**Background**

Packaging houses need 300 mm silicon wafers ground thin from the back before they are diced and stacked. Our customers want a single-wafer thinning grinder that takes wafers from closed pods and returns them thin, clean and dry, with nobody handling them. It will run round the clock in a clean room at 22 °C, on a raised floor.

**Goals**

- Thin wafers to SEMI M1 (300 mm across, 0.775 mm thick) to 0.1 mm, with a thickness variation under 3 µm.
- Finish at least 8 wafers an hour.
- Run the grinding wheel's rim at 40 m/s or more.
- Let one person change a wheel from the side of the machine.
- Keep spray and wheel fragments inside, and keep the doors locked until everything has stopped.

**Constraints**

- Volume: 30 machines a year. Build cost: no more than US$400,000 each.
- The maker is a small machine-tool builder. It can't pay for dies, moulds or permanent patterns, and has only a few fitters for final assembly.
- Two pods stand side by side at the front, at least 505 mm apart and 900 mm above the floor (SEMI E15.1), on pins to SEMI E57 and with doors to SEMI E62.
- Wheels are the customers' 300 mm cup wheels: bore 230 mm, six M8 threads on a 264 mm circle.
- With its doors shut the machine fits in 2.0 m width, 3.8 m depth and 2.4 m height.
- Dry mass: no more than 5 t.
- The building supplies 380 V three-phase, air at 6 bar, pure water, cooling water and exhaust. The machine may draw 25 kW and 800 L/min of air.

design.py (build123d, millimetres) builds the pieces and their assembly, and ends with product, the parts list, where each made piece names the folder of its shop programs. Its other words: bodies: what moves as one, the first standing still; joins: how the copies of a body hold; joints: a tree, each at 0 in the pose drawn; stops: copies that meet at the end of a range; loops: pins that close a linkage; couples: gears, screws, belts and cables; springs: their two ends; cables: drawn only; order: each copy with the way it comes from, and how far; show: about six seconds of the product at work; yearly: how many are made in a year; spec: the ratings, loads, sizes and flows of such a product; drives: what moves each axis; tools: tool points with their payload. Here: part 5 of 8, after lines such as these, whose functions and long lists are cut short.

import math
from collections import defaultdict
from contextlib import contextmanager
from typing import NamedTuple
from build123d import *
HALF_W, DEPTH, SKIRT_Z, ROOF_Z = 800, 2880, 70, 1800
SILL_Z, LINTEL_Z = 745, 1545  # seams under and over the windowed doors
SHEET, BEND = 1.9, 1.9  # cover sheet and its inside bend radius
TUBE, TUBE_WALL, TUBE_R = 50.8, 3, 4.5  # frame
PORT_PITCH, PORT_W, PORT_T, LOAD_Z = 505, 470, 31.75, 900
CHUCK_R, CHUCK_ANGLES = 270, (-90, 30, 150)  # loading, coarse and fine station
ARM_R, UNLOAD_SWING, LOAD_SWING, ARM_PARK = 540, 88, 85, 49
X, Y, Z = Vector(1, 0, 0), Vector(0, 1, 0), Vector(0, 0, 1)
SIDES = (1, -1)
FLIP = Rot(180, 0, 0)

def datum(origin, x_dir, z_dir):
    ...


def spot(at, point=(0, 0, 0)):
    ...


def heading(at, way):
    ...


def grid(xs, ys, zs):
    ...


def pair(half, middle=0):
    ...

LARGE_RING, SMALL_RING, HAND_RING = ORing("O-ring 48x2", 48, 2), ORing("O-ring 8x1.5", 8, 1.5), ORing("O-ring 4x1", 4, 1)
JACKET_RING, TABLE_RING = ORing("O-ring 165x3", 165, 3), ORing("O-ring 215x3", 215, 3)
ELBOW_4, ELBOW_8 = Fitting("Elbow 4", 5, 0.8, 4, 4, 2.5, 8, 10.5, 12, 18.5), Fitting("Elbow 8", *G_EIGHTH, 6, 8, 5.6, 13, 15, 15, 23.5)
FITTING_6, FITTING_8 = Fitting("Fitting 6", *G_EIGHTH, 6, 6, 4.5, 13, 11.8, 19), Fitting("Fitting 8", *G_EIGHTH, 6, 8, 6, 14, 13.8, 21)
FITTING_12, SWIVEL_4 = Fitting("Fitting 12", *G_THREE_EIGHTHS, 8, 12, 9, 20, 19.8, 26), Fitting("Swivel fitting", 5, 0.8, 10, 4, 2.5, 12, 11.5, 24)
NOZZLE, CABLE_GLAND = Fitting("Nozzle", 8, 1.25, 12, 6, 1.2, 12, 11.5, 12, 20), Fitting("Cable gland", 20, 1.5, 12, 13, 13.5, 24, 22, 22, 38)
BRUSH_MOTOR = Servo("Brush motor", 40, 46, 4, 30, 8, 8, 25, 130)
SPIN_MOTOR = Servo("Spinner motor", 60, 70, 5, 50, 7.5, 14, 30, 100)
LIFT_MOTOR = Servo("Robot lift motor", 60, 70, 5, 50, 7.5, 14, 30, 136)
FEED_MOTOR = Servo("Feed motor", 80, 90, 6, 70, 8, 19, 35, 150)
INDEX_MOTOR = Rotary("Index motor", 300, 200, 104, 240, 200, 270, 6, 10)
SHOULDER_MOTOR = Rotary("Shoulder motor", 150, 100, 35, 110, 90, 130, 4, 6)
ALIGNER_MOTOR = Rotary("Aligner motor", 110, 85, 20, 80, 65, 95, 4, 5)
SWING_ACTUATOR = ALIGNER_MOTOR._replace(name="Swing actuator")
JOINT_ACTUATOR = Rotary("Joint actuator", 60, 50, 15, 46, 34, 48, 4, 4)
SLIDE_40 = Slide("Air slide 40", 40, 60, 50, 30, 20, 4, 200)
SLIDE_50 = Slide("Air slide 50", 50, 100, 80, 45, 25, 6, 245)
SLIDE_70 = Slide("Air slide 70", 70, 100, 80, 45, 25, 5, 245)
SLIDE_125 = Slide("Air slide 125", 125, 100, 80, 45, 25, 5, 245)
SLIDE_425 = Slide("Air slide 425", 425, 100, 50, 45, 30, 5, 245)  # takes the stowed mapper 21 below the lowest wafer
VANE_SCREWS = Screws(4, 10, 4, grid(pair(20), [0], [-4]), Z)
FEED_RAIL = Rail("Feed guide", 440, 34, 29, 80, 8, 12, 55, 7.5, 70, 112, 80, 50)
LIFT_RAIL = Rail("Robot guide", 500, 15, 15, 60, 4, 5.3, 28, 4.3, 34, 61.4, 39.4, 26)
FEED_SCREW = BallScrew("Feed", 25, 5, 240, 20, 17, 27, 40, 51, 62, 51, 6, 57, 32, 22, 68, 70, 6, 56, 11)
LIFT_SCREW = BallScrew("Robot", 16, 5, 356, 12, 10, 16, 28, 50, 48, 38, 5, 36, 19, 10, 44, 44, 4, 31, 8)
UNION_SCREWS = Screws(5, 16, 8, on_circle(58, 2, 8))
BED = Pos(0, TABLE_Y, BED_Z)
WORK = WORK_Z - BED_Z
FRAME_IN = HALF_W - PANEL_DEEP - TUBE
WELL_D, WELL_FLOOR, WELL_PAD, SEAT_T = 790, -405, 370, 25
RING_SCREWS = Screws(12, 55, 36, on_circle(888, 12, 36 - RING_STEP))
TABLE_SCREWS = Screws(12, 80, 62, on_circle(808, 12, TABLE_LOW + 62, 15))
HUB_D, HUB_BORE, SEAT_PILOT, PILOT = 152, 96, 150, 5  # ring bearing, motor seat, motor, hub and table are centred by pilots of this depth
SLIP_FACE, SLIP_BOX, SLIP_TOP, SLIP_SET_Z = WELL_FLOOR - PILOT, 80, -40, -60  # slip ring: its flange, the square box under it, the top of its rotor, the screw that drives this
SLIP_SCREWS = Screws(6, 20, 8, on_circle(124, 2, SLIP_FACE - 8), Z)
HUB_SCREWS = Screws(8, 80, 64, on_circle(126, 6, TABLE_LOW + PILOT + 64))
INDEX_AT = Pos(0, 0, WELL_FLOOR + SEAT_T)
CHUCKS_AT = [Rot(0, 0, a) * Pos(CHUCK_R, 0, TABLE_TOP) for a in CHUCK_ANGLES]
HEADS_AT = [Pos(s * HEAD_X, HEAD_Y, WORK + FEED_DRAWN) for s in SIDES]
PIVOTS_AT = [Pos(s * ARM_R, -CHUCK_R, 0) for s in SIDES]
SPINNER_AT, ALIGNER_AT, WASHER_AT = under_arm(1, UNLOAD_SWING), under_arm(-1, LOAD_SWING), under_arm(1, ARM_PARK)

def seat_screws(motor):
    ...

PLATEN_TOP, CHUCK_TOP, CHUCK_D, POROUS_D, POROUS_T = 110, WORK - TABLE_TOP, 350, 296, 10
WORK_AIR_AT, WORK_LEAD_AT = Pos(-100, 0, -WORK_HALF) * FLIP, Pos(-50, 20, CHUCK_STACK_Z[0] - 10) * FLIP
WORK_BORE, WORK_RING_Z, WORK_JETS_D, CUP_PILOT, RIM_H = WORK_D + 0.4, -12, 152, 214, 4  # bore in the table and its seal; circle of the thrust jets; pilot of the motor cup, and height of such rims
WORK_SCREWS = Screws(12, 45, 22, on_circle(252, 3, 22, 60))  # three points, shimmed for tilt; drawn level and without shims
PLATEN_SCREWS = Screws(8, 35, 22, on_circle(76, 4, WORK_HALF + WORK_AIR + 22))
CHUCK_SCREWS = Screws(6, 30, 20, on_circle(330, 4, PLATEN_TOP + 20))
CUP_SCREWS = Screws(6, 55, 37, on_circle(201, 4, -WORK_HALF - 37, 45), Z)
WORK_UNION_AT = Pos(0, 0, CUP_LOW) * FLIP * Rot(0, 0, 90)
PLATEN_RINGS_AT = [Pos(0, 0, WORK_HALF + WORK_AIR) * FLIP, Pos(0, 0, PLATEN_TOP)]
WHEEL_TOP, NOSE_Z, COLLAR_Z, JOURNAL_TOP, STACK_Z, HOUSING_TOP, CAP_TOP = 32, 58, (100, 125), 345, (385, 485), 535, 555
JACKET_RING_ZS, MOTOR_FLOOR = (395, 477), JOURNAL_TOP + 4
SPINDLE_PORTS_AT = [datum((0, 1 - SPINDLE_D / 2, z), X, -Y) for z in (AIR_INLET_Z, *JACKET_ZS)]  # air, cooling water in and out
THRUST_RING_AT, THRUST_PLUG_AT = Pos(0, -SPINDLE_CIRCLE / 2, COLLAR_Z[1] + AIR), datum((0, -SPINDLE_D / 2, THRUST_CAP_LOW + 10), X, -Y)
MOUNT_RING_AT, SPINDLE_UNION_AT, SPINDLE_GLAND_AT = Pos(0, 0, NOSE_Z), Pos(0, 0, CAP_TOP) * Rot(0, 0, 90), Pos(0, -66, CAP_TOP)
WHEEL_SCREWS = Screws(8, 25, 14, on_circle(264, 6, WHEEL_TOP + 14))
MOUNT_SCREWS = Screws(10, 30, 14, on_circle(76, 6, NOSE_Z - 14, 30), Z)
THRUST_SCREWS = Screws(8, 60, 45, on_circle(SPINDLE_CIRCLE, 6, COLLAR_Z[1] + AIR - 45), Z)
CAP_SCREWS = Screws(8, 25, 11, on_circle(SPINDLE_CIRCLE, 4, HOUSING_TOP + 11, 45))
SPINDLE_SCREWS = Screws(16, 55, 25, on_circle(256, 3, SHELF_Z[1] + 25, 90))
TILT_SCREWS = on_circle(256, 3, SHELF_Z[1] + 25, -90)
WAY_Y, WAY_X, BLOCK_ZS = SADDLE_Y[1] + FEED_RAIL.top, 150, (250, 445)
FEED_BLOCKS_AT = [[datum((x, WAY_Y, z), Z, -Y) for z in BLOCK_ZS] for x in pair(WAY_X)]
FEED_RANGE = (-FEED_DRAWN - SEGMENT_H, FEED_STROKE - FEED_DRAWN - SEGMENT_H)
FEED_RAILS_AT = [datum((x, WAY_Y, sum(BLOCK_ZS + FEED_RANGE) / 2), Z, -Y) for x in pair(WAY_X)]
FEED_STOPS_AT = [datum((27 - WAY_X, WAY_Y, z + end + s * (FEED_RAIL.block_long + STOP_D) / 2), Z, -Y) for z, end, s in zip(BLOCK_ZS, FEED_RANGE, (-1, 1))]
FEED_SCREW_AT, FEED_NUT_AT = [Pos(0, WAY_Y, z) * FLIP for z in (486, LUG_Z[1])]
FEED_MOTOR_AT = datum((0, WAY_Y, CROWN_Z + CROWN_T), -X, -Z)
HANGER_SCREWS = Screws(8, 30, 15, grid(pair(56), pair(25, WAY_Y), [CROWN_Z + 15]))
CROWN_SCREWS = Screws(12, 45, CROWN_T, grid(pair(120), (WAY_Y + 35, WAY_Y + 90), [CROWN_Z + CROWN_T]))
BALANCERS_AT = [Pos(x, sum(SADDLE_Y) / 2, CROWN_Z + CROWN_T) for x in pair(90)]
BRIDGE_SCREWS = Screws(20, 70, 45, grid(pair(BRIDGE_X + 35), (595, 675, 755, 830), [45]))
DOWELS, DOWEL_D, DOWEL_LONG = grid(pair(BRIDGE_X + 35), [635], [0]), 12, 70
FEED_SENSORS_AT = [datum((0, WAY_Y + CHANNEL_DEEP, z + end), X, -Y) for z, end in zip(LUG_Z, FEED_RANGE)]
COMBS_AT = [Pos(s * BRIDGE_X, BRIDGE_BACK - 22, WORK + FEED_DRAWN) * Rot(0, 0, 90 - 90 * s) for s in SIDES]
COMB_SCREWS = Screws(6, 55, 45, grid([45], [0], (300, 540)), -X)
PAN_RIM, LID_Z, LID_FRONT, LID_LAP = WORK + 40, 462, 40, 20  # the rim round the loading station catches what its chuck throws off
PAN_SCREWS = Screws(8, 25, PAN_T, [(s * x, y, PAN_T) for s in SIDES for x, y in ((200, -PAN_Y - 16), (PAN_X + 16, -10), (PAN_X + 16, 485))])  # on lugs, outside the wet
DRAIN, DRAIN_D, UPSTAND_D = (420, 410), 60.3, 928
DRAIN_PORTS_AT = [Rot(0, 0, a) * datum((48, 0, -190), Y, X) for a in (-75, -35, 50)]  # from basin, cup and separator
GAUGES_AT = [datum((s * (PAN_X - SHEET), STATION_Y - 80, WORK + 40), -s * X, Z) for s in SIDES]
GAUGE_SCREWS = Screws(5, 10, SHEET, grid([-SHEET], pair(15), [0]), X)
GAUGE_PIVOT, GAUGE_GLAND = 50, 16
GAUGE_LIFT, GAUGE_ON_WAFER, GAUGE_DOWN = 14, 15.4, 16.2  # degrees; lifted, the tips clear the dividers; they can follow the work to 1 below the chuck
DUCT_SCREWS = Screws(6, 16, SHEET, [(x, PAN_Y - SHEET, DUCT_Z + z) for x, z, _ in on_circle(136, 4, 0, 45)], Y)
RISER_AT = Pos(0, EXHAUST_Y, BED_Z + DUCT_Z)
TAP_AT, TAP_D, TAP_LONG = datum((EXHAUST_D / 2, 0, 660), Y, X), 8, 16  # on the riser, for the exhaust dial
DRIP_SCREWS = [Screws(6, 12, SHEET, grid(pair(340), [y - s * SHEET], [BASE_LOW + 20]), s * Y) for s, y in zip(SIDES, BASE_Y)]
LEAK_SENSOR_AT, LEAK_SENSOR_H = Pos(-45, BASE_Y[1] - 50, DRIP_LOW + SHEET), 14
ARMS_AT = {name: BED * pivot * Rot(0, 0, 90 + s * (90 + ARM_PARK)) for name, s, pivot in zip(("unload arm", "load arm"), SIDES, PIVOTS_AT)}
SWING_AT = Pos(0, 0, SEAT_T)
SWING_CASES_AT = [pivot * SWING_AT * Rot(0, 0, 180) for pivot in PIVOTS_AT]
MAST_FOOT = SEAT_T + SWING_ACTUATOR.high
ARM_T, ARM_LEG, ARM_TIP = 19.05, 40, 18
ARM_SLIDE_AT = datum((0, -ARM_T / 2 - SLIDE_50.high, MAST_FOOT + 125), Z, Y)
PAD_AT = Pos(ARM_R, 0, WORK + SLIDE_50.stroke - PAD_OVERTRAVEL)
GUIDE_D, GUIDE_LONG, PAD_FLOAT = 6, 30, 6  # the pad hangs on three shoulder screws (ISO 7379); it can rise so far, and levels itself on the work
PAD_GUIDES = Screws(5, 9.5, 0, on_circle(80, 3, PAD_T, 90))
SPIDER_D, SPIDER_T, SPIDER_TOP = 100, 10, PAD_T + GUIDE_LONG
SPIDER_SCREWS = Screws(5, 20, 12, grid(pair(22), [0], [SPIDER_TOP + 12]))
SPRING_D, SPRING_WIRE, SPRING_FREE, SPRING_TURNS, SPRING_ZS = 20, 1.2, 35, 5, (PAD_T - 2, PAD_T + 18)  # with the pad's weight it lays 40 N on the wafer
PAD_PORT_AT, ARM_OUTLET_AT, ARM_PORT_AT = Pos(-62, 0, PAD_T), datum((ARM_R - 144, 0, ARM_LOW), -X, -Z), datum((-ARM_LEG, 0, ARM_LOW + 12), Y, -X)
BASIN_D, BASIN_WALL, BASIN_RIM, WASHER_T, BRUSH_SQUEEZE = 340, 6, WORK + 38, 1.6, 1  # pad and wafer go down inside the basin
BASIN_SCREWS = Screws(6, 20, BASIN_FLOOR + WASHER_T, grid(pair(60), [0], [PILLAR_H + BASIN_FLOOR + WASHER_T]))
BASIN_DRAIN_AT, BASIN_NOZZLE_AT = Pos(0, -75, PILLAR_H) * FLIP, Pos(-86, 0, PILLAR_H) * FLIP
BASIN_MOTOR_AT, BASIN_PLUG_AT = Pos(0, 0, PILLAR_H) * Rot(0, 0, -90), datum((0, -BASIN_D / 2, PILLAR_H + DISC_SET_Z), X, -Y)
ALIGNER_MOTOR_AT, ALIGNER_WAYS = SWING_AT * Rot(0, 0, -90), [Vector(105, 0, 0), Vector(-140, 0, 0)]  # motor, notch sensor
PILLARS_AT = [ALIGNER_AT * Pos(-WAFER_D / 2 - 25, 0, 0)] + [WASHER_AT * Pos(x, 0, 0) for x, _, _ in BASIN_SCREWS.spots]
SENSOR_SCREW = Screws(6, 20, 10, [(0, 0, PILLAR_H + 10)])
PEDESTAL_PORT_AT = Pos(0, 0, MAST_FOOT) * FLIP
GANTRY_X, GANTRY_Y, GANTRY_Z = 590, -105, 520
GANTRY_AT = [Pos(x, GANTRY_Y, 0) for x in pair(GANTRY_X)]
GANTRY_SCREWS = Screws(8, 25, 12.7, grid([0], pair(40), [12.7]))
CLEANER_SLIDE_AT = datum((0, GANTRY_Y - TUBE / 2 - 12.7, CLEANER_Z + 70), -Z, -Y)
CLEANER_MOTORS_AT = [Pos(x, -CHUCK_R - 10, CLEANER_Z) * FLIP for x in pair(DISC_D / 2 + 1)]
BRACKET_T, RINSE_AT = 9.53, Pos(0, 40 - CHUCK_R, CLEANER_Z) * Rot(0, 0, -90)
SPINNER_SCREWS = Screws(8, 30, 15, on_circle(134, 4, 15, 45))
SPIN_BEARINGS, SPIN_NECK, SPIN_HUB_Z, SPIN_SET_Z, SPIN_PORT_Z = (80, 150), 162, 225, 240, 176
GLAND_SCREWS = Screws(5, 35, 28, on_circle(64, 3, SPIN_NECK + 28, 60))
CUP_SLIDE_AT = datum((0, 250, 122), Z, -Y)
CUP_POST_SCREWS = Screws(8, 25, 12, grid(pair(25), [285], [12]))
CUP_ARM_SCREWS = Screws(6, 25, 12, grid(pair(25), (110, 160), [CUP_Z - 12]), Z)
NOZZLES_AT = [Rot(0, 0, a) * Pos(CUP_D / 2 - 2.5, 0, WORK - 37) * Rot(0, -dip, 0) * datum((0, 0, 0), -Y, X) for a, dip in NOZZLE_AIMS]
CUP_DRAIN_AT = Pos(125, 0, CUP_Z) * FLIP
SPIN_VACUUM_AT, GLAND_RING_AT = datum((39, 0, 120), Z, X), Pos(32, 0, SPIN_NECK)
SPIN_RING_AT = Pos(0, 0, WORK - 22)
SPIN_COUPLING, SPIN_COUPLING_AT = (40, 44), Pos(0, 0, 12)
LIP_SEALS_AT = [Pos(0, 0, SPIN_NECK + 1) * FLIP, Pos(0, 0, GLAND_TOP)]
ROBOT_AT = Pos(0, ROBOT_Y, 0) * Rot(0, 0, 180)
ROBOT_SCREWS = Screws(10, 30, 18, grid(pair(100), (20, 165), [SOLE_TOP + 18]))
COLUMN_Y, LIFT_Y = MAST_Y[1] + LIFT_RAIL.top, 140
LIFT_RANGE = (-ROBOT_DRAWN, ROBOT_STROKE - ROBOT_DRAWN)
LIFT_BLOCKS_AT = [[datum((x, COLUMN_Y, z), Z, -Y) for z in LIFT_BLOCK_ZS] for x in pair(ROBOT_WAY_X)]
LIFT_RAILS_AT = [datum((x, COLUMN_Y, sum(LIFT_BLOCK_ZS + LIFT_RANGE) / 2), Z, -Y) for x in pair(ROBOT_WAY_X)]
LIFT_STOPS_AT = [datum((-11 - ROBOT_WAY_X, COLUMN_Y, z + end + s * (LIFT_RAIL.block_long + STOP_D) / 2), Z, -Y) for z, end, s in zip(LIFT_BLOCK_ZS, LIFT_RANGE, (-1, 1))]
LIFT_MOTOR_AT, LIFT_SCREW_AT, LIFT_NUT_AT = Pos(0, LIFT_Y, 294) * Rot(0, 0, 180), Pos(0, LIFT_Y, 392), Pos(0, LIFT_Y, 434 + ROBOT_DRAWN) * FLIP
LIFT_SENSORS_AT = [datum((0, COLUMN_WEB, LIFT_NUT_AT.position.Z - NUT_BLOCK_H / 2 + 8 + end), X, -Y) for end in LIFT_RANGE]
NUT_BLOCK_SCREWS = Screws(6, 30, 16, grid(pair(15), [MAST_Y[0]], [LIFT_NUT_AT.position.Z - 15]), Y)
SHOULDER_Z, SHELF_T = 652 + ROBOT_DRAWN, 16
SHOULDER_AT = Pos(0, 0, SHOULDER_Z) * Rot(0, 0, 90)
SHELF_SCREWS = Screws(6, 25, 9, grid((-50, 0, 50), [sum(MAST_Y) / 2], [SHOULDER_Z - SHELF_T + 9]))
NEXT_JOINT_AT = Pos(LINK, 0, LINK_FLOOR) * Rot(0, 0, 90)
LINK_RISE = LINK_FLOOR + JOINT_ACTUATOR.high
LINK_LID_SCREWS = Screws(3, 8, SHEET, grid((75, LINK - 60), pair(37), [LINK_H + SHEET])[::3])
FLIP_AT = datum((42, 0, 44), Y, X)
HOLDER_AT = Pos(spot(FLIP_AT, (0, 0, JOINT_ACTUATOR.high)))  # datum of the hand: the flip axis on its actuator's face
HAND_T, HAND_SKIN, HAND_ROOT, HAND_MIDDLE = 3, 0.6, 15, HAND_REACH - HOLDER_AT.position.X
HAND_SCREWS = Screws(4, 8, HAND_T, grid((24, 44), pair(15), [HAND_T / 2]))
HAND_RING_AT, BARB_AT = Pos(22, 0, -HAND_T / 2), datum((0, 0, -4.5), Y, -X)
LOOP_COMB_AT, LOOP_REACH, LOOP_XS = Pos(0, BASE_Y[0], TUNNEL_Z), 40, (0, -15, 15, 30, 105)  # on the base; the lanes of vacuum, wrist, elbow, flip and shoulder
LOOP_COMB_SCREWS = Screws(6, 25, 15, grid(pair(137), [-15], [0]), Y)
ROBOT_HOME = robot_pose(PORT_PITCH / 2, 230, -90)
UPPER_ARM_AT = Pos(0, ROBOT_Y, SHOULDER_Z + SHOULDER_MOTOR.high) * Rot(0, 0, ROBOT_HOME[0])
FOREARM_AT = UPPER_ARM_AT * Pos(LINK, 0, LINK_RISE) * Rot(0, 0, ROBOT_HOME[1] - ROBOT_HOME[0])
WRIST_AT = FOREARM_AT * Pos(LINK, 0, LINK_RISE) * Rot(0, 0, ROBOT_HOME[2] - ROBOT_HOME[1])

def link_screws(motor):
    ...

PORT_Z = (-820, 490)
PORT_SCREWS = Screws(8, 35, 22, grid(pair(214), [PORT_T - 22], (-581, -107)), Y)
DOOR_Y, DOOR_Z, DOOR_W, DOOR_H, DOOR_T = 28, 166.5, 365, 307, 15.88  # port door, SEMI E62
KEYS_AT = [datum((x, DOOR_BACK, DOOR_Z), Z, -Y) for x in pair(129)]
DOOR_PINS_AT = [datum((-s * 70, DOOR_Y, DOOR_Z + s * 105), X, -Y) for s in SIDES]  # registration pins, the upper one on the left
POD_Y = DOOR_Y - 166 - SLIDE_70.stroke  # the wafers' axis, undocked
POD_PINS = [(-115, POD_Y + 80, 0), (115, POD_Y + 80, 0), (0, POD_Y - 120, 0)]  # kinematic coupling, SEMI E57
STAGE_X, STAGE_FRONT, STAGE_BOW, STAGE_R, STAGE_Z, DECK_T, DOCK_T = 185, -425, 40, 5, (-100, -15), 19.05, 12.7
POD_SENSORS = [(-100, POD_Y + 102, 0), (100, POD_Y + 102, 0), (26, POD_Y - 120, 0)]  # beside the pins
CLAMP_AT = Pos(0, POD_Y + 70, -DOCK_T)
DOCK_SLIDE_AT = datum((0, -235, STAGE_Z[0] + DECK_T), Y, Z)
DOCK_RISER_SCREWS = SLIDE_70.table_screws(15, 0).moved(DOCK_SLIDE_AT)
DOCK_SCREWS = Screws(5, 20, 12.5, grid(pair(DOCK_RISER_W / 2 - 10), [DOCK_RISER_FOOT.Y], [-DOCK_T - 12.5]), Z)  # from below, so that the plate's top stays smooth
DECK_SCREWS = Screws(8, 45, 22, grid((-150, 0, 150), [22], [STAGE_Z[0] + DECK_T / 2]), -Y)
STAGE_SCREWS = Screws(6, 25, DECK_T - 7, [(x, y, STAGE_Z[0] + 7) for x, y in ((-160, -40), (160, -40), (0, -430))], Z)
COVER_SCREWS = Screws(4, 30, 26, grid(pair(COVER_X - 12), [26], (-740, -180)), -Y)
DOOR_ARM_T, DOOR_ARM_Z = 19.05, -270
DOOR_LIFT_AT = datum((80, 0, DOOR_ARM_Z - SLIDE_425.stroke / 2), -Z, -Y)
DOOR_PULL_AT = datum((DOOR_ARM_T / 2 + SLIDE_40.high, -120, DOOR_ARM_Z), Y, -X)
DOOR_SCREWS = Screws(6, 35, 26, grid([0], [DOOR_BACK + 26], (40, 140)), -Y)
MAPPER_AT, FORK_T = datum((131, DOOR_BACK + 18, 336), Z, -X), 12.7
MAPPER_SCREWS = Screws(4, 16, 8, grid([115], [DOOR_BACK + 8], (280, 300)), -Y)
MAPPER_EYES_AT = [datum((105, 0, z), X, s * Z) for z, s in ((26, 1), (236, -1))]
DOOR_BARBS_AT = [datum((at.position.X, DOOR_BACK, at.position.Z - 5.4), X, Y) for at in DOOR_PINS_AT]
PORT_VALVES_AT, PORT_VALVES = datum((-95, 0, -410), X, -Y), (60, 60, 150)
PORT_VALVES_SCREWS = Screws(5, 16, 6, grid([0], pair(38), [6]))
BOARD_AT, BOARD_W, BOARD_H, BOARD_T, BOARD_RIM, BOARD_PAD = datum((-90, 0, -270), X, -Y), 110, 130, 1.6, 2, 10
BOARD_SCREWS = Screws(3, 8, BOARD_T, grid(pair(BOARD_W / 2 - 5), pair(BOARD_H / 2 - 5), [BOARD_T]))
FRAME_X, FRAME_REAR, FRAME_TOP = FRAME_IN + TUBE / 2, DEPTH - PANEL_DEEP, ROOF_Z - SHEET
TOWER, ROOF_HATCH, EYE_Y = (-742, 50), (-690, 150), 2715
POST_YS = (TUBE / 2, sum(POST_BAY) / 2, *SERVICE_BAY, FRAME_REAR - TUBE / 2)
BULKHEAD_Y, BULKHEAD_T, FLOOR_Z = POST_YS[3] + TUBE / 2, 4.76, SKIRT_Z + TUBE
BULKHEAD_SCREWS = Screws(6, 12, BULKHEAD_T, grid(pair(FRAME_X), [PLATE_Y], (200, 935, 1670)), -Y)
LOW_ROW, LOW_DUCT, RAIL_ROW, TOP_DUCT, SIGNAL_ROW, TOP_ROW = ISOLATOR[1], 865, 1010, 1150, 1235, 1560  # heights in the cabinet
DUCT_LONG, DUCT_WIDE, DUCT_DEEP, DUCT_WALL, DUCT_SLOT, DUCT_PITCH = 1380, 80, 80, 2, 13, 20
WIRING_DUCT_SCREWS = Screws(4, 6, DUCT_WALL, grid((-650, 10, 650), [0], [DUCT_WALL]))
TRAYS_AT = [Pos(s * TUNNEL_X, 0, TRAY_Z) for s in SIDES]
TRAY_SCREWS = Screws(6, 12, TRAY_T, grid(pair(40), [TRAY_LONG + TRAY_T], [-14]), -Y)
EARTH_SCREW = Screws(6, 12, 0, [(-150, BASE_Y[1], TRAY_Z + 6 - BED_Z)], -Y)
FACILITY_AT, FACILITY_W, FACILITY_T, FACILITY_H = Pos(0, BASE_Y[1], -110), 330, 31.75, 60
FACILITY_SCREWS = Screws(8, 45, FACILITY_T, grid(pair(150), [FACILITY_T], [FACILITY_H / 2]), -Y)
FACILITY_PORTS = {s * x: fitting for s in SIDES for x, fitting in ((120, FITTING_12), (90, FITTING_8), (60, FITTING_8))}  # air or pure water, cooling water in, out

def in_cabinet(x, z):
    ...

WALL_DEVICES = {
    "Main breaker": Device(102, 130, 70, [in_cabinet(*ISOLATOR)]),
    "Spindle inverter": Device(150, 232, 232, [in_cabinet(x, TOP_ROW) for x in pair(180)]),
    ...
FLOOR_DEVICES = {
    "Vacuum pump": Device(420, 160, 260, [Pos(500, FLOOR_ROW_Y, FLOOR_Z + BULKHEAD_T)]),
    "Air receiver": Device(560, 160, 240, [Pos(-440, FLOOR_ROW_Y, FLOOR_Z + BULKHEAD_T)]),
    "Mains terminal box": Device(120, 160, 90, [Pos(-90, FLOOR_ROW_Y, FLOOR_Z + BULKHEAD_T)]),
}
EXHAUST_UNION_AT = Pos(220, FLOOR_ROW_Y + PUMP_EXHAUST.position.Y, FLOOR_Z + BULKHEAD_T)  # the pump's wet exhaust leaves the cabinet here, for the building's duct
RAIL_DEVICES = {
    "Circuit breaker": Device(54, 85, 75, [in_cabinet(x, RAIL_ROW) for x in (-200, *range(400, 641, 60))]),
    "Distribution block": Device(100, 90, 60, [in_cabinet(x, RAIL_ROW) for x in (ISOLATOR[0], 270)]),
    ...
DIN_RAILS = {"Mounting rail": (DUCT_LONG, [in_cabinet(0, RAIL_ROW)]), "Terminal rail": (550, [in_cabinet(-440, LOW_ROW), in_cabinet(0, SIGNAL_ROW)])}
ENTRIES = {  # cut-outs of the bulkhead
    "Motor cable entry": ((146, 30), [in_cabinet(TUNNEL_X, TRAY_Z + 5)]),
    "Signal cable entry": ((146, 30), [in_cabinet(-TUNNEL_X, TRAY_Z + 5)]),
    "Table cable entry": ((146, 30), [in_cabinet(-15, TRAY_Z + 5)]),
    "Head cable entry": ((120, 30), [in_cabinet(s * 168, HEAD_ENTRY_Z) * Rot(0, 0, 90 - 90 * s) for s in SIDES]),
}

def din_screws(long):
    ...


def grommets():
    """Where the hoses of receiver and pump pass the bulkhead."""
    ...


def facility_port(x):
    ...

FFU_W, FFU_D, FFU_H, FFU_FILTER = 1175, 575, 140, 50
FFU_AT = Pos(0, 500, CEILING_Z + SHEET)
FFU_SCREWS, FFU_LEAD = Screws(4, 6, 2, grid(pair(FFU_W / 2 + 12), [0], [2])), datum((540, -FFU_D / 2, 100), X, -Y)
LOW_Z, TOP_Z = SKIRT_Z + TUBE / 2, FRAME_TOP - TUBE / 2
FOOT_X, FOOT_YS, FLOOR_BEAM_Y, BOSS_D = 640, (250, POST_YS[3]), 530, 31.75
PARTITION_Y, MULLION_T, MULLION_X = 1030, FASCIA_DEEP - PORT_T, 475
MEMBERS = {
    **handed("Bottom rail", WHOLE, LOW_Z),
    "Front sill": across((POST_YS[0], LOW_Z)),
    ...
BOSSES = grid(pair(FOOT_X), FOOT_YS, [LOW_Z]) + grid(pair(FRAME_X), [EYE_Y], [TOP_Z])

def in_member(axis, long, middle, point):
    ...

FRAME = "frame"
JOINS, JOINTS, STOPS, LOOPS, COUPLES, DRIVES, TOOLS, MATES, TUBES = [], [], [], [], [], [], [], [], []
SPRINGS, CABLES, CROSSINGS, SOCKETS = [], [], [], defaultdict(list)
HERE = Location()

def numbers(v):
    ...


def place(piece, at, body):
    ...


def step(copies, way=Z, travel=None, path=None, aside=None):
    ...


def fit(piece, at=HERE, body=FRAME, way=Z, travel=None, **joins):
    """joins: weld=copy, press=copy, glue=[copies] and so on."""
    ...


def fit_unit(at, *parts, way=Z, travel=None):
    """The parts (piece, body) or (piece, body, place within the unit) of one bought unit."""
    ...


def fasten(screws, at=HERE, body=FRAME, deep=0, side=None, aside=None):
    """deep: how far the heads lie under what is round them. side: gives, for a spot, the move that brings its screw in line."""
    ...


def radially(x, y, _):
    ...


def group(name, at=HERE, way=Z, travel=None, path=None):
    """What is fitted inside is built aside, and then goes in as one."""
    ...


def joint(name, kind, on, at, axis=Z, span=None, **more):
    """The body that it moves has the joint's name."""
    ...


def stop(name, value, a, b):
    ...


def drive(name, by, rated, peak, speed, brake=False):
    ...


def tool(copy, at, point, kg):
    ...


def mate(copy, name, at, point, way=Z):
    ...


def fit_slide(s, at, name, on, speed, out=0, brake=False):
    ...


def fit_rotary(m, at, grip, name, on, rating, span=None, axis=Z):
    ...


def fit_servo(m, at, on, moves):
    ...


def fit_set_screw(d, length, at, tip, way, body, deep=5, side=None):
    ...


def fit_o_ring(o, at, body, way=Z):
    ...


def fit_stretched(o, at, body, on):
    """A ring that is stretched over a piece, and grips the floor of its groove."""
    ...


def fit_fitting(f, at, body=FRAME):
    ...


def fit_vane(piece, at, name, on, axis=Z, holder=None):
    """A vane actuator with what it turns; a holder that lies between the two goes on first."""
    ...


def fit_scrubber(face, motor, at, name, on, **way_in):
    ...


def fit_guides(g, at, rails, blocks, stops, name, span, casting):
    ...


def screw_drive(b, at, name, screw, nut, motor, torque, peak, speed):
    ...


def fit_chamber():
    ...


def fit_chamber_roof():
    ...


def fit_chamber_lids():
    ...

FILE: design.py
def fit_drip_tray():
    with group("drip tray", way=-Z, travel=40):
        pan = fit("Drip tray", BED)
        fit("Drip collar", BED * Pos(*DRAIN, 0), weld=pan)
        fit("Leak sensor", BED * LEAK_SENSOR_AT, glue=pan)
    for screws in DRIP_SCREWS:
        fasten(screws, BED)


def fit_work_spindle(at, name):
    with group(name):
        housing = fit("Work spindle housing", at, "index")
        fit("Work bearing sleeve", at, "index", glue=housing)  # retaining epoxy, which also seals the galleries
        fit_stretched(TABLE_RING, at * Pos(0, 0, WORK_RING_Z), "index", housing)
        fit_fitting(FITTING_6, at * WORK_AIR_AT, "index")
        shaft = fit("Work spindle shaft", at, name, -Z)
        motor = fit_unit(at, ("Chuck motor stator", "index"), ("Chuck motor rotor", name), way=-Z)
        JOINS.append([motor[1], shaft, "press"])
        fit("Motor cup", at, "index", -Z, glue=motor[0])
        fasten(CUP_SCREWS, at, "index")
        fit_unit(at * WORK_UNION_AT, ("Rotary union body", "index"), ("Rotary union stem", name))
        fasten(UNION_SCREWS, at * WORK_UNION_AT, "index")
    joint(name, "hinge", "index", at)
    drive(name, motor, 10, 30, 1800)
    fasten(WORK_SCREWS, at, "index")
    fit_o_ring(LARGE_RING, at * PLATEN_RINGS_AT[0], name, -Z)
    fit("Chuck platen", at, name, travel=30)
    fasten(PLATEN_SCREWS, at, name)
    fit_o_ring(LARGE_RING, at * PLATEN_RINGS_AT[1], name)
    with group(f"{name} plate", travel=30):
        frame = fit("Chuck frame", at, name)
        porous = fit("Porous plate", at, name, glue=frame)
    fasten(CHUCK_SCREWS, at, name)
    tool(porous, at, (0, 0, CHUCK_TOP), 0.13)
    mate(frame, "wafer chuck 300", at, (0, 0, CHUCK_TOP))
    return porous


def fit_index_table():
    with group("index drive"):
        fit("Index motor seat", BED * Pos(0, 0, WELL_FLOOR))
        fit_rotary(INDEX_MOTOR, BED * INDEX_AT, 15, "index", FRAME, (150, 450, 90))  # a third of a turn at each step, always the same way
        fit("Index hub", BED, "index")
        fasten(INDEX_MOTOR.face_screws(15), BED * INDEX_AT, "index")
        fit_unit(BED, ("Slip ring stator", FRAME), ("Slip ring rotor", "index"), way=-Z, travel=400)
        fit_set_screw(12, 25, BED, (0, HUB_BORE / 2 - 2, SLIP_SET_Z), Y, "index")
        fasten(SLIP_SCREWS, BED)
    fasten(seat_screws(INDEX_MOTOR), BED * Pos(0, 0, WELL_FLOOR))
    fit_unit(BED, ("Index bearing outer", FRAME), ("Index bearing inner", "index"))
    fasten(RING_SCREWS, BED)
    fit_chamber()
    fasten(PAN_SCREWS, BED, deep=PAN_RIM)
    with group("drain header", way=-Z, travel=500):
        fit("Drain header", BED * Pos(*DRAIN, 0))
        for at in DRAIN_PORTS_AT:
            fit_fitting(FITTING_12, BED * Pos(*DRAIN, 0) * at)
    fit("Index table", BED, "index", travel=450)
    fasten(TABLE_SCREWS, BED, "index")
    fasten(HUB_SCREWS, BED, "index")
    with group("table cover", travel=350):
        cover = fit("Table cover", BED, "index", glue="Index table-1")  # silicone sealant
        for angle in CHUCK_ANGLES:
            fit("Table divider", BED * Rot(0, 0, angle + 60), "index", weld=cover)
    for k, at in enumerate(CHUCKS_AT):
        porous = fit_work_spindle(BED * at, f"chuck {k + 1}")
        if k:
            fit("Wafer", BED * at * Pos(0, 0, CHUCK_TOP), f"chuck {k + 1}", travel=20, rests=porous)  # the vacuum holds it

def outward(at):
    """Turns an elbow or the union of a head toward its own side of the machine."""
    return Rot(0, 0, -math.copysign(90, at.position.X))


def fit_wheel_spindle(at, wheel, name, feed):
    union = at * Pos(0, 0, CAP_TOP) * outward(at)
    with group(name):
        housing = fit("Spindle housing", at, feed)
        fit("Air bearing sleeve", at, feed, -Z, glue=housing)  # retaining epoxy, which also seals the galleries
        shaft = fit("Spindle shaft", at, name, -Z)
        with group(f"{name} thrust cap", way=-Z):
            fit("Gallery ring", at, feed, -Z, glue=fit("Thrust cap", at, feed))
            fit("Set screw M6x6", at * THRUST_PLUG_AT, feed, travel=10)
            fit_o_ring(SMALL_RING, at * THRUST_RING_AT, feed)
        fasten(THRUST_SCREWS, at, feed)
        with group(f"{name} motor"):
            motor = fit_unit(at, ("Spindle motor stator", feed), ("Spindle motor rotor", name))
            for z in JACKET_RING_ZS:
                fit_stretched(JACKET_RING, at * Pos(0, 0, z), feed, motor[0])
        JOINS.extend([[motor[0], housing, "press"], [motor[1], shaft, "press"]])  # shrunk in
        fit("Spindle cap", at, feed)
        fasten(CAP_SCREWS, at, feed)
        fit_unit(union, ("Rotary union body", feed), ("Rotary union stem", name))
        fasten(UNION_SCREWS, union, feed)
    step([place("Set screw M12x25", at * Pos(p), feed) for p in TILT_SCREWS], Z, 30)
    fasten(SPINDLE_SCREWS, at, feed)
    for port in SPINDLE_PORTS_AT:
        fit_fitting(ELBOW_8, at * port * outward(at), feed)
    fit_fitting(CABLE_GLAND, at * SPINDLE_GLAND_AT * outward(at), feed)
    with group(f"{name} wheel mount", way=-Z):
        fit("Wheel mount", at, name)
        fit_o_ring(LARGE_RING, at * MOUNT_RING_AT, name)
    fasten(MOUNT_SCREWS, at, name)
    tool(fit(wheel, at, name, -Z), at, (0, 0, 0), 0)
    fasten(WHEEL_SCREWS, at, name, deep=12, side=radially)
    joint(name, "hinge", feed, at * Pos(0, 0, (COLLAR_Z[1] + JOURNAL_TOP) / 2))
    drive(name, motor, 24, 48, 18000)


def fit_head(at, kind):
    feed, turning, b = f"{kind} feed", f"{kind} feed screw", FEED_SCREW
    with group(f"{kind} head", way=-Y):
        fit("Saddle", at, feed)
        screw, nut = fit_unit(at, ("Feed ball screw", turning, FEED_SCREW_AT), ("Feed ball nut", feed, FEED_NUT_AT))
        fasten(b.nut_screws(), at * FEED_NUT_AT, feed)
        fit_wheel_spindle(at, f"{kind.capitalize()} wheel", f"{kind} spindle", feed)
    for carriage in sum(FEED_BLOCKS_AT, []):
        fasten(FEED_RAIL.block_screws(25), at * carriage, feed)
    with group(f"{kind} crown"):
        fit("Bearing hanger", at)
        fit_unit(at * FEED_SCREW_AT, ("Feed support housing", FRAME), ("Feed support inner", turning), way=-Z)
        fasten(b.support_screws(), at * FEED_SCREW_AT)
        fit("Crown plate", at)
        fasten(HANGER_SCREWS, at)
    fasten(CROWN_SCREWS, at)
    fit("Lock nut M20", at * FEED_SCREW_AT * Pos(0, 0, -b.inner - b.lock), turning, -Z)
    coupling = fit("Feed coupling", at * Pos(0, WAY_Y, 558), turning, clamp=screw)
    motor = fit_servo(FEED_MOTOR, at * FEED_MOTOR_AT, FRAME, turning)
    JOINS.append([coupling, motor[1], "clamp"])
    screw_drive(b, at * FEED_SCREW_AT, feed, screw, nut, motor, 2.39, 7.2, 50)
    for cylinder in BALANCERS_AT:
        fit_unit(at * cylinder, ("Balance cylinder body", FRAME), ("Balance cylinder rod", feed))


def fit_grinder():
    kinds = ("coarse", "fine")
    fit_chamber_roof()
    with group("bridge"):
        bridge = fit("Bridge", BED)
        for head, kind in zip(HEADS_AT, kinds):
            fit_guides(FEED_RAIL, BED * head, FEED_RAILS_AT, FEED_BLOCKS_AT, FEED_STOPS_AT, f"{kind} feed", FEED_RANGE, bridge)
            for at in FEED_SENSORS_AT:
                fit("Limit sensor", BED * head * at, travel=110)
        for at in COMBS_AT:
            fit("Hose comb", BED * at, way=X)
            fasten(COMB_SCREWS, BED * at)
    fasten(BRIDGE_SCREWS, BED)
    for p in DOWELS:
        fit("Dowel", BED * Pos(p) * Pos(0, 0, BRIDGE_SCREWS.grip - DOWEL_LONG), travel=80, press="Base-1")  # m6 in a reamed hole, drawn at its nominal size
    fit_exhaust()
    for head, gauge, kind in zip(HEADS_AT, GAUGES_AT, kinds):
        fit_head(BED * head, kind)
        lifted = gauge * Pos(GAUGE_PIVOT, 0, 0) * Rot(0, -GAUGE_LIFT, 0) * Pos(-GAUGE_PIVOT, 0, 0)
        parts = step([place("Gauge head", BED * gauge, FRAME), place("Gauge fingers", BED * lifted, f"{kind} gauge")], path=[heading(gauge, 12 * X), 300 * Z])
        fasten(GAUGE_SCREWS, BED * gauge)
        joint(f"{kind} gauge", "hinge", FRAME, BED * gauge * Pos(GAUGE_PIVOT, 0, 0), Y, (0, GAUGE_DOWN))
        drive(f"{kind} gauge", parts, 0.3, 0.3, 10)
    fit_chamber_lids()


def fit_exhaust():
    with group("exhaust", way=Y):
        flange = fit("Duct flange", BED)
        branch = fit("Exhaust branch", datum(RISER_AT.position, -X, -Y), way=-Z, weld=flange)
        riser = fit("Exhaust riser", RISER_AT, weld=branch)
        fit("Pressure tap", RISER_AT * TAP_AT, travel=20, weld=riser)
    fasten(DUCT_SCREWS, BED, side=lambda *_: -220 * Y)


def fit_cleaners():
    with group("gantry"):
        posts = [fit("Gantry post", BED * at, weld=fit("Gantry foot", BED * at)) for at in GANTRY_AT]
        beam = fit("Gantry beam", BED * Pos(0, GANTRY_Y, GANTRY_Z), weld=posts)
        fit("Gantry plate", BED, way=-Y, weld=beam)
        fit_slide(SLIDE_125, BED * CLEANER_SLIDE_AT, "cleaner lift", FRAME, 100, brake=True)
        fit("Cleaner bracket", BED, "cleaner lift", -Y)
        fasten(SLIDE_125.table_screws(BRACKET_T, 0), BED * CLEANER_SLIDE_AT, "cleaner lift")
        for at, face, name in zip(CLEANER_MOTORS_AT, ("Chuck stone", "Brush"), ("chuck stone", "chuck brush")):
            fit_scrubber(face, fit_servo(BRUSH_MOTOR, BED * at, "cleaner lift", name), BED * at, name, "cleaner lift")
        fit_fitting(NOZZLE, BED * RINSE_AT, "cleaner lift")
    for at in GANTRY_AT:
        fasten(GANTRY_SCREWS, BED * at)
    step([place("Pillar", BED * at, FRAME) for at in PILLARS_AT], Z, 20)
    at = BED * WASHER_AT
    with group("brush basin"):
        fit("Brush basin", at)
        motor = fit_servo(BRUSH_MOTOR, at * BASIN_MOTOR_AT, FRAME, "wafer brush")
        fit_fitting(FITTING_12, at * BASIN_DRAIN_AT)
        fit_fitting(NOZZLE, at * BASIN_NOZZLE_AT)
    step([place("Washer M6", at * Pos(x, y, z - WASHER_T), FRAME) for x, y, z in BASIN_SCREWS.spots], Z, 50)
    fasten(BASIN_SCREWS, at)
    fit_scrubber("Wafer brush", motor, at * BASIN_MOTOR_AT, "wafer brush", FRAME, deep=BASIN_D / 2)
    fit("Set screw M8x8", at * BASIN_PLUG_AT, travel=12)


def fit_aligner():
    at = BED * ALIGNER_AT
    fit("Notch sensor", BED * PILLARS_AT[0])
    fasten(SENSOR_SCREW, BED * PILLARS_AT[0])
    with group("aligner"):
        fit("Motor seat", at)
        fit_rotary(ALIGNER_MOTOR, at * ALIGNER_MOTOR_AT, 15, "aligner", FRAME, (3, 9, 360))
        with group("aligner pedestal"):
            tool(fit("Aligner pedestal", at, "aligner"), at, (0, 0, WORK), 0.13)
            fit_fitting(SWIVEL_4, at * PEDESTAL_PORT_AT, "aligner")
        fasten(ALIGNER_MOTOR.face_screws(10), at * SWING_AT, "aligner", side=radially)
    fasten(seat_screws(ALIGNER_MOTOR), at)


def fit_spinner():
    at, name = BED * SPINNER_AT, "spinner"
    with group(name):
        fit("Spinner housing", at)
        bearing = ("Spinner bearing outer", FRAME), ("Spinner bearing inner", name)  # a pair, back to back, preloaded by the lock nut
        fit_unit(at * Pos(0, 0, SPIN_BEARINGS[0]), *bearing)
        fit("Outer spacer", at)
        fit("Inner spacer", at, name)
        fit_unit(at * Pos(0, 0, SPIN_BEARINGS[1]), *bearing)
        shaft = fit("Spinner shaft", at, name)
        fit("Lock nut M25", at * Pos(0, 0, SPIN_BEARINGS[0] - 10), name, -Z)
        coupling = fit("Spinner coupling", at * SPIN_COUPLING_AT, name, -Z, clamp=shaft)
        motor = fit_servo(SPIN_MOTOR, at, FRAME, name)
        JOINS.append([coupling, motor[1], "clamp"])
        fit_o_ring(SMALL_RING, at * GLAND_RING_AT, FRAME)
        with group("vacuum gland"):
            gland = fit("Vacuum gland", at)
            for seal in LIP_SEALS_AT:
                fit("Lip seal", at * seal, travel=20, press=gland)
        fasten(GLAND_SCREWS, at)
        fit_fitting(ELBOW_4, at * SPIN_VACUUM_AT)
    fasten(SPINNER_SCREWS, at)
    joint(name, "hinge", FRAME, at * Pos(0, 0, SPIN_BEARINGS[1]))
    drive(name, motor, 1.27, 3.8, 18000)
    with group("spinner cup"):
        fit("Cup post", at)
        fit_slide(SLIDE_70, at * CUP_SLIDE_AT, "cup lift", FRAME, 100)
        fit("Cup arm", at, "cup lift", -Y)
        fasten(SLIDE_70.table_screws(12, 0), at * CUP_SLIDE_AT, "cup lift")
        fit("Spinner cup", at, "cup lift")
        fasten(CUP_ARM_SCREWS, at, "cup lift")
        for nozzle in NOZZLES_AT:
            fit_fitting(NOZZLE, at * nozzle, "cup lift")
        fit_fitting(FITTING_12, at * CUP_DRAIN_AT, "cup lift")
    fasten(CUP_POST_SCREWS, at)
    fit_o_ring(SMALL_RING, at * SPIN_RING_AT, name)
    tool(fit("Spinner chuck", at, name), at, (0, 0, WORK), 0.13)
    fit_set_screw(8, 8, at, (14, 0, SPIN_SET_Z), X, name, 100)


def fit_pad(at, name, lift):
    holder = fit("Pad holder", at, name)
    tool(fit("Pad plate", at, name, -Z, glue=holder), at, (0, 0, 0), 0.13)
    fit_fitting(ELBOW_4, at * PAD_PORT_AT, name)
    spring = fit("Pad spring", at, name)
    spider = fit("Pad spider", at, lift)
    guides = step([place("Shoulder screw", at * Pos(p), name) for p in PAD_GUIDES.spots], Z, 45)
    joint(name, "slide", lift, at * Pos(PAD_GUIDES.spots[0]) * Pos(0, 0, GUIDE_LONG - SPIDER_T / 2), Z, (0, PAD_FLOAT))  # it also tilts by a degree
    stop(name, 0, guides[0], spider)
    stop(name, PAD_FLOAT, holder, spider)
    SPRINGS.append({"copy": spring, **{end: [body, numbers(spot(at, z * Z))] for end, body, z in zip(("from", "to"), (name, lift), SPRING_ZS)}})


def fit_transfer_arms():
    for s, swing, pivot, case, (name, at) in zip(SIDES, (UNLOAD_SWING, LOAD_SWING), PIVOTS_AT, SWING_CASES_AT, ARMS_AT.items()):
        lift = f"{name} lift"
        with group(f"{name} drive"):
            fit("Motor seat", BED * pivot)
            parts = fit_unit(HERE, ("Swing actuator case", FRAME, BED * case), ("Swing actuator output", name, at * SWING_AT))
            fasten(SWING_ACTUATOR.base_screws(15), BED * case)
        fasten(seat_screws(SWING_ACTUATOR), BED * pivot)
        joint(name, "hinge", FRAME, at * Pos(0, 0, MAST_FOOT - 20), -s * Z, (ARM_PARK - swing, ARM_PARK))  # plus is toward the chuck; one arm gets there only while the other is swung back
        drive(name, parts, 24, 54, 120)
        fit("Arm mast", at, name)
        fasten(SWING_ACTUATOR.face_screws(10), at * SWING_AT, name)
        fit_slide(SLIDE_50, at * ARM_SLIDE_AT, lift, name, 50, SLIDE_50.stroke, brake=True)
        with group(name, at, Y, 10):
            fit_pad(at * PAD_AT, f"{name} pad", lift)
            with group(f"{name} beam"):
                fit("Transfer arm", at, lift)
                for port in (ARM_PORT_AT, ARM_OUTLET_AT):
                    fit_fitting(ELBOW_4, at * port, lift)
            fasten(SPIDER_SCREWS, at * PAD_AT, lift)
        fasten(SLIDE_50.table_screws(ARM_T, SLIDE_50.stroke), at * ARM_SLIDE_AT, lift)


def under(*points):
    """The tubes of the frame, fitted so far, in which these points lie."""
    return sorted({copy for copy, *member in TUBES for p in points if in_member(*member, p)})


def fit_frame():
    with group("frame weldment"):  # MIG
        for name, (axis, long, middles) in MEMBERS.items():
            for middle in middles:
                ends = [Vector(middle) + axis * (s * (long + TUBE) / 2) for s in SIDES]
                posts = [(middle[0], y, TOP_Z - TUBE) for y in POST_YS] if name.startswith("Top rail") else []
                TUBES.append((fit(name, Pos(middle), weld=under(*ends, *posts)), axis, long, middle))
        for p in BOSSES:
            fit("Frame boss", Pos(p), travel=60, weld=under(p))
        for s in SIDES:
            fit("Corner gusset", Pos(s * FRAME_IN, FRAME_REAR - TUBE, FRAME_TOP) * Rot(0, 0, 225 - 45 * s), weld=under((s * FRAME_X, EYE_Y, TOP_Z), (0, POST_YS[4], TOP_Z)))
        front = under((0, POST_YS[0], LOW_Z), (0, POST_YS[0], LOAD_Z + PORT_Z[1]))
        centre = fit("Centre mullion", Pos(0, 0, LOAD_Z), way=-Y, weld=front)
        fit("Port divider", Pos(0, -MULLION_T - PORT_T / 2, LOAD_Z), way=-Y, weld=centre)
        fit("Outer mullion", Pos(MULLION_X, 0, LOAD_Z), way=-Y, weld=front)
        fit("Outer mullion", Pos(-MULLION_X, -MULLION_T, LOAD_Z) * Rot(0, 0, 180), way=Y, weld=front)
        floor = under((0, FOOT_YS[0], LOW_Z), (0, FLOOR_BEAM_Y, LOW_Z))
        fit("Robot sole", travel=100, weld=floor)
        for x in pair(435):
            fit("Vented floor", Pos(x, 0, FLOOR_Z), travel=100, weld=floor)
        fit("Cabinet floor", way=Y, weld=under((0, POST_YS[3], LOW_Z), (0, POST_YS[4], LOW_Z)))
        fit("Partition", way=Y, travel=200, weld=under(*grid(pair(FRAME_X), [POST_YS[1]], [LOAD_Z])))
        fit("Ceiling", way=-Y, weld=under(*grid([0], pair(FFU_D / 2, FFU_AT.position.Y), [LINTEL_Z])))
        step([place("Levelling foot", Pos(p), FRAME) for p in grid(pair(FOOT_X), FOOT_YS, [0])], -Z, 60)
    parts = fit_unit(FFU_AT, ("Filter unit filter", FRAME), ("Filter unit box", FRAME), ("Filter unit fan", "filter fan"), way=-Y)
    fasten(FFU_SCREWS, FFU_AT)
    JOINS.append([parts[1], parts[0], "rests"])
    joint("filter fan", "hinge", FRAME, FFU_AT * Pos(0, 0, FFU_FILTER + 40))
    drive("filter fan", parts[1:], 1.1, 2, 8400)


def fit_devices(in_front):
    for name, d in (WALL_DEVICES | FLOOR_DEVICES).items():
        for at in d.places:
            if in_front == (at.position.Y < BULKHEAD_Y + 1):
                fit(name, at, travel=TUBE + 10)
                fasten(d.screws(), at, deep=d.deep)


def fit_electrics():
    with group("facility block", way=Y):
        fit("Facility block", BED * FACILITY_AT)
        for x, fitting in FACILITY_PORTS.items():
            fit_fitting(fitting, BED * FACILITY_AT * facility_port(x))
    fasten(FACILITY_SCREWS, BED * FACILITY_AT)
    for at in TRAYS_AT:
        step([place("Cable tray", at, FRAME)], path=[30 * Z, (DEPTH + 20) * Y])
        fasten(TRAY_SCREWS, at)
    fasten(EARTH_SCREW, BED)
    with group("bulkhead", path=[140 * Y, 1700 * X]):
        plate = fit("Bulkhead")
        fit_devices(in_front=True)
        for at in grommets():
            fit("Hose grommet", at, travel=20)
        for name, (_, places) in ENTRIES.items():
            for at in places:
                fit(name, at, travel=20, snap=plate)
    fasten(BULKHEAD_SCREWS)
    fit("Exhaust union", EXHAUST_UNION_AT, travel=30)
    fit("Panel nut M22", EXHAUST_UNION_AT * Pos(0, 0, -BULKHEAD_T) * FLIP, travel=30)
    fit_devices(in_front=False)
    rails = {}
    for name, (long, places) in DIN_RAILS.items():
        for at in places:
            rails[round(at.position.Z)] = fit(name, at)
            fasten(din_screws(long), at)
    for name, d in RAIL_DEVICES.items():
        for at in d.places:
            fit(name, at, clamp=rails[round(at.position.Z)])  # by its own rail clip
    for at in (in_cabinet(0, LOW_DUCT), in_cabinet(0, TOP_DUCT)):
        duct = fit("Wiring duct", at)
        fasten(WIRING_DUCT_SCREWS, at)
        fit("Wiring duct lid", at * Pos(0, 0, DUCT_DEEP), snap=duct)


def fit_robot():
    at, lift, turning, b = ROBOT_AT, "robot lift", "robot lift screw", LIFT_SCREW
    with group("robot column", path=[30 * Z, PORT_PITCH / 2 * X, -800 * Y]):  # through the opening of a load port
        column = fit("Robot column", at)
        for sensor in LIFT_SENSORS_AT:
            fit("Limit sensor", at * sensor, travel=110)
        fit_guides(LIFT_RAIL, at, LIFT_RAILS_AT, LIFT_BLOCKS_AT, LIFT_STOPS_AT, lift, LIFT_RANGE, column)
        support = [place("Robot support housing", at * LIFT_SCREW_AT, FRAME), place("Robot support inner", at * LIFT_SCREW_AT, turning)]
        step(support, path=[-25 * Z, heading(at, -80 * Y)])
        fasten(b.support_screws(), at * LIFT_SCREW_AT)
        with group("robot screw"):
            fit("Robot nut block", at, lift)
            screw, nut = fit_unit(at, ("Robot ball screw", turning, LIFT_SCREW_AT), ("Robot ball nut", lift, LIFT_NUT_AT))
            fasten(b.nut_screws(), at * LIFT_NUT_AT, lift)
        fit("Lock nut M12", at * LIFT_SCREW_AT * Pos(0, 0, -b.inner - b.lock), turning, -Z)
        coupling = fit("Robot coupling", at * Pos(0, LIFT_Y, 308), turning, -Z)
        motor = fit_servo(LIFT_MOTOR, at * LIFT_MOTOR_AT, FRAME, turning)
        JOINS.extend([[coupling, screw, "clamp"], [coupling, motor[1], "clamp"]])
        screw_drive(b, at * LIFT_SCREW_AT, lift, screw, nut, motor, 1.27, 3.8, 250)
        fit("Robot mast", at, lift, -Y)
        fasten(NUT_BLOCK_SCREWS, at, lift)
        for carriage in sum(LIFT_BLOCKS_AT, []):
            fasten(LIFT_RAIL.block_screws(11), at * carriage, lift)
    fasten(ROBOT_SCREWS, at)
    fit("Loop comb", BED * LOOP_COMB_AT, way=-Y, travel=100)
    fasten(LOOP_COMB_SCREWS, BED * LOOP_COMB_AT)
    upper, fore, wrist = UPPER_ARM_AT, FOREARM_AT, WRIST_AT

    def fit_joint(m, case, grip, link, name, on, half, home, rating):
        parts = fit_unit(HERE, (f"{m.name} case", on, case), (f"{m.name} output", name, link * Pos(0, 0, -m.high)), travel=60)
        fasten(m.base_screws(grip), case, on)
        joint(name, "hinge", on, link * Pos(0, 0, -m.high / 4), Z, pair(half, -round(home)))
        drive(name, parts, *rating)

    with group("shoulder", travel=100):
        fit("Robot shelf", at, lift)
        fit_joint(SHOULDER_MOTOR, at * SHOULDER_AT, SHELF_T, upper, "shoulder", lift, 170, 0, (10, 30, 240))
    fasten(SHELF_SCREWS, at, lift, deep=SHOULDER_MOTOR.high + SHELF_T)
    for piece, link, motor, body, name, ahead, half, home in (("Upper arm", upper, SHOULDER_MOTOR, "shoulder", "elbow", fore, 150, ROBOT_HOME[1] - ROBOT_HOME[0]), ("Forearm", fore, JOINT_ACTUATOR, "elbow", "wrist", wrist, 200, ROBOT_HOME[2] - ROBOT_HOME[1])):
        with group(piece.lower(), travel=30):
            fit(piece, link, body)
            fit_joint(JOINT_ACTUATOR, link * NEXT_JOINT_AT, 3.5, ahead, name, body, half, home, (5.4, 18, 360))
        fasten(link_screws(motor), link, body, deep=LINK_RISE)
        fit(f"{piece} lid", link, body, travel=30)
        fasten(LINK_LID_SCREWS, link, body)
    fit("Wrist bracket", wrist, "wrist", travel=30)
    fasten(link_screws(JOINT_ACTUATOR), wrist, "wrist")
    fit_rotary(JOINT_ACTUATOR, wrist * FLIP_AT, 8, "flip", "wrist", (5.4, 18, 180), (0, 180))
    holder = wrist * HOLDER_AT
    with group("hand holder", holder, X, 30):
        fit("Hand holder", holder, "flip")
        fit("Hose barb", holder * BARB_AT, "flip", travel=10)
    fasten(JOINT_ACTUATOR.face_screws(8), wrist * FLIP_AT, "flip")
    fit_o_ring(HAND_RING, holder * HAND_RING_AT, "flip")
    with group("hand", travel=30):
        tool(fit("Robot hand", holder, "flip", glue=fit("Hand cover", holder, "flip")), holder, (HAND_MIDDLE, 0, HAND_T / 2), 0.2)
    fasten(HAND_SCREWS, holder, "flip")

def fit_port(at, port):
    dock, lift, pull = f"{port} dock", f"{port} door lift", f"{port} door"
    with group(port, way=-Y):
        plate = fit("Port plate", at)
        fit("Port lamps", at, way=Y, glue=plate)
        fit("Sill sensor", at, way=-Y, glue=plate)
        for piece, seat, screws in (("Port board", BOARD_AT, BOARD_SCREWS), ("Port valve block", PORT_VALVES_AT, PORT_VALVES_SCREWS)):
            fit(piece, at * seat)
            fasten(screws, at * seat)
        fit("Stage deck", at, way=-Y)
        fasten(DECK_SCREWS, at)
        fit_slide(SLIDE_425, at * DOOR_LIFT_AT, lift, FRAME, 200, brake=True)
        fit("Door carrier", at, lift, -Y)
        fasten(SLIDE_425.table_screws(12, 0), at * DOOR_LIFT_AT, lift)
        fit_slide(SLIDE_40, at * DOOR_PULL_AT, pull, lift, 50)
        with group(pull, way=Y):
            leaf = fit("Port door", at, pull)
            for pin in DOOR_PINS_AT:
                fit("Door pin", at * pin, pull, press=leaf)
                fit("Suction ring", at * pin, pull, glue=leaf)
            for barb in DOOR_BARBS_AT:
                fit("Hose barb", at * barb, pull, travel=10)
            for k, key in enumerate(KEYS_AT, 1):
                with group(f"{port} key {k}", way=Y):
                    fit_vane("Latch key", at * key, f"{port} key {k}", pull)
                fasten(VANE_SCREWS, at * key, pull)
            with group(f"{port} mapper", way=Y):
                fit("Mapper bracket", at, pull)
                fit_vane("Mapper fork", at * MAPPER_AT, f"{port} mapper", pull, -Z, holder=True)
                for eye in MAPPER_EYES_AT:
                    fit("Mapper eye", at * MAPPER_AT * eye, f"{port} mapper", travel=15)
            fasten(MAPPER_SCREWS, at, pull)
            fit("Door arm", at, pull, Y)
            fasten(DOOR_SCREWS, at, pull)
        fasten(SLIDE_40.table_screws(DOOR_ARM_T, 0), at * DOOR_PULL_AT, pull)
        fit_slide(SLIDE_70, at * DOCK_SLIDE_AT, dock, FRAME, 60)
        with group(f"{port} stage cover", travel=90):
            top = fit("Stage top", at)
            for x, y, _ in STAGE_SCREWS.spots:
                fit("Stage post", at * Pos(x, y, STAGE_Z[1] - SHEET) * FLIP, weld=top)
            fit("Stage rim", at, way=-Z, weld=top)
        fasten(STAGE_SCREWS, at)
        fit("Dock riser", at, dock)
        fasten(DOCK_RISER_SCREWS, at, dock, deep=10)
        with group(dock):
            table = fit("Dock plate", at, dock)
            for pin, sensor in zip(POD_PINS, POD_SENSORS):
                fit("Pod pin", at * Pos(pin), dock, press=table)
                fit("Seating sensor", at * Pos(sensor), dock, -Z)
            with group(f"{port} clamp", way=-Z):
                fit_vane("Pod clamp", at * CLAMP_AT, f"{port} clamp", dock)
            fasten(VANE_SCREWS, at * CLAMP_AT, dock)
        fasten(DOCK_SCREWS, at, dock, deep=-STAGE_Z[0])
        cover = fit("Port cover", at, way=-Y)
        fasten(COVER_SCREWS, at)
        fit("Port badge", at, way=-Y, glue=cover)
    fasten(PORT_SCREWS, at)
    for j in JOINTS:
        if j["name"] in (lift, f"{port} mapper"):
            j["after"] = {pull: SLIDE_40.stroke} | ({lift: 130} if j["name"] != lift else {})
    tool(table, at, (0, POD_Y, 0), 10)
    mate(table, "load port", at, (0, POD_Y, 0))
    mate(leaf, "port door", at, (0, DOOR_Y, DOOR_Z), -Y)


def fit_pull(at, x, y, panel, body=FRAME, piece="Recessed pull", turn=90):
    fit(piece, at * Pos(x, y, 0) * Rot(0, 0, turn), body, travel=70, snap=panel)
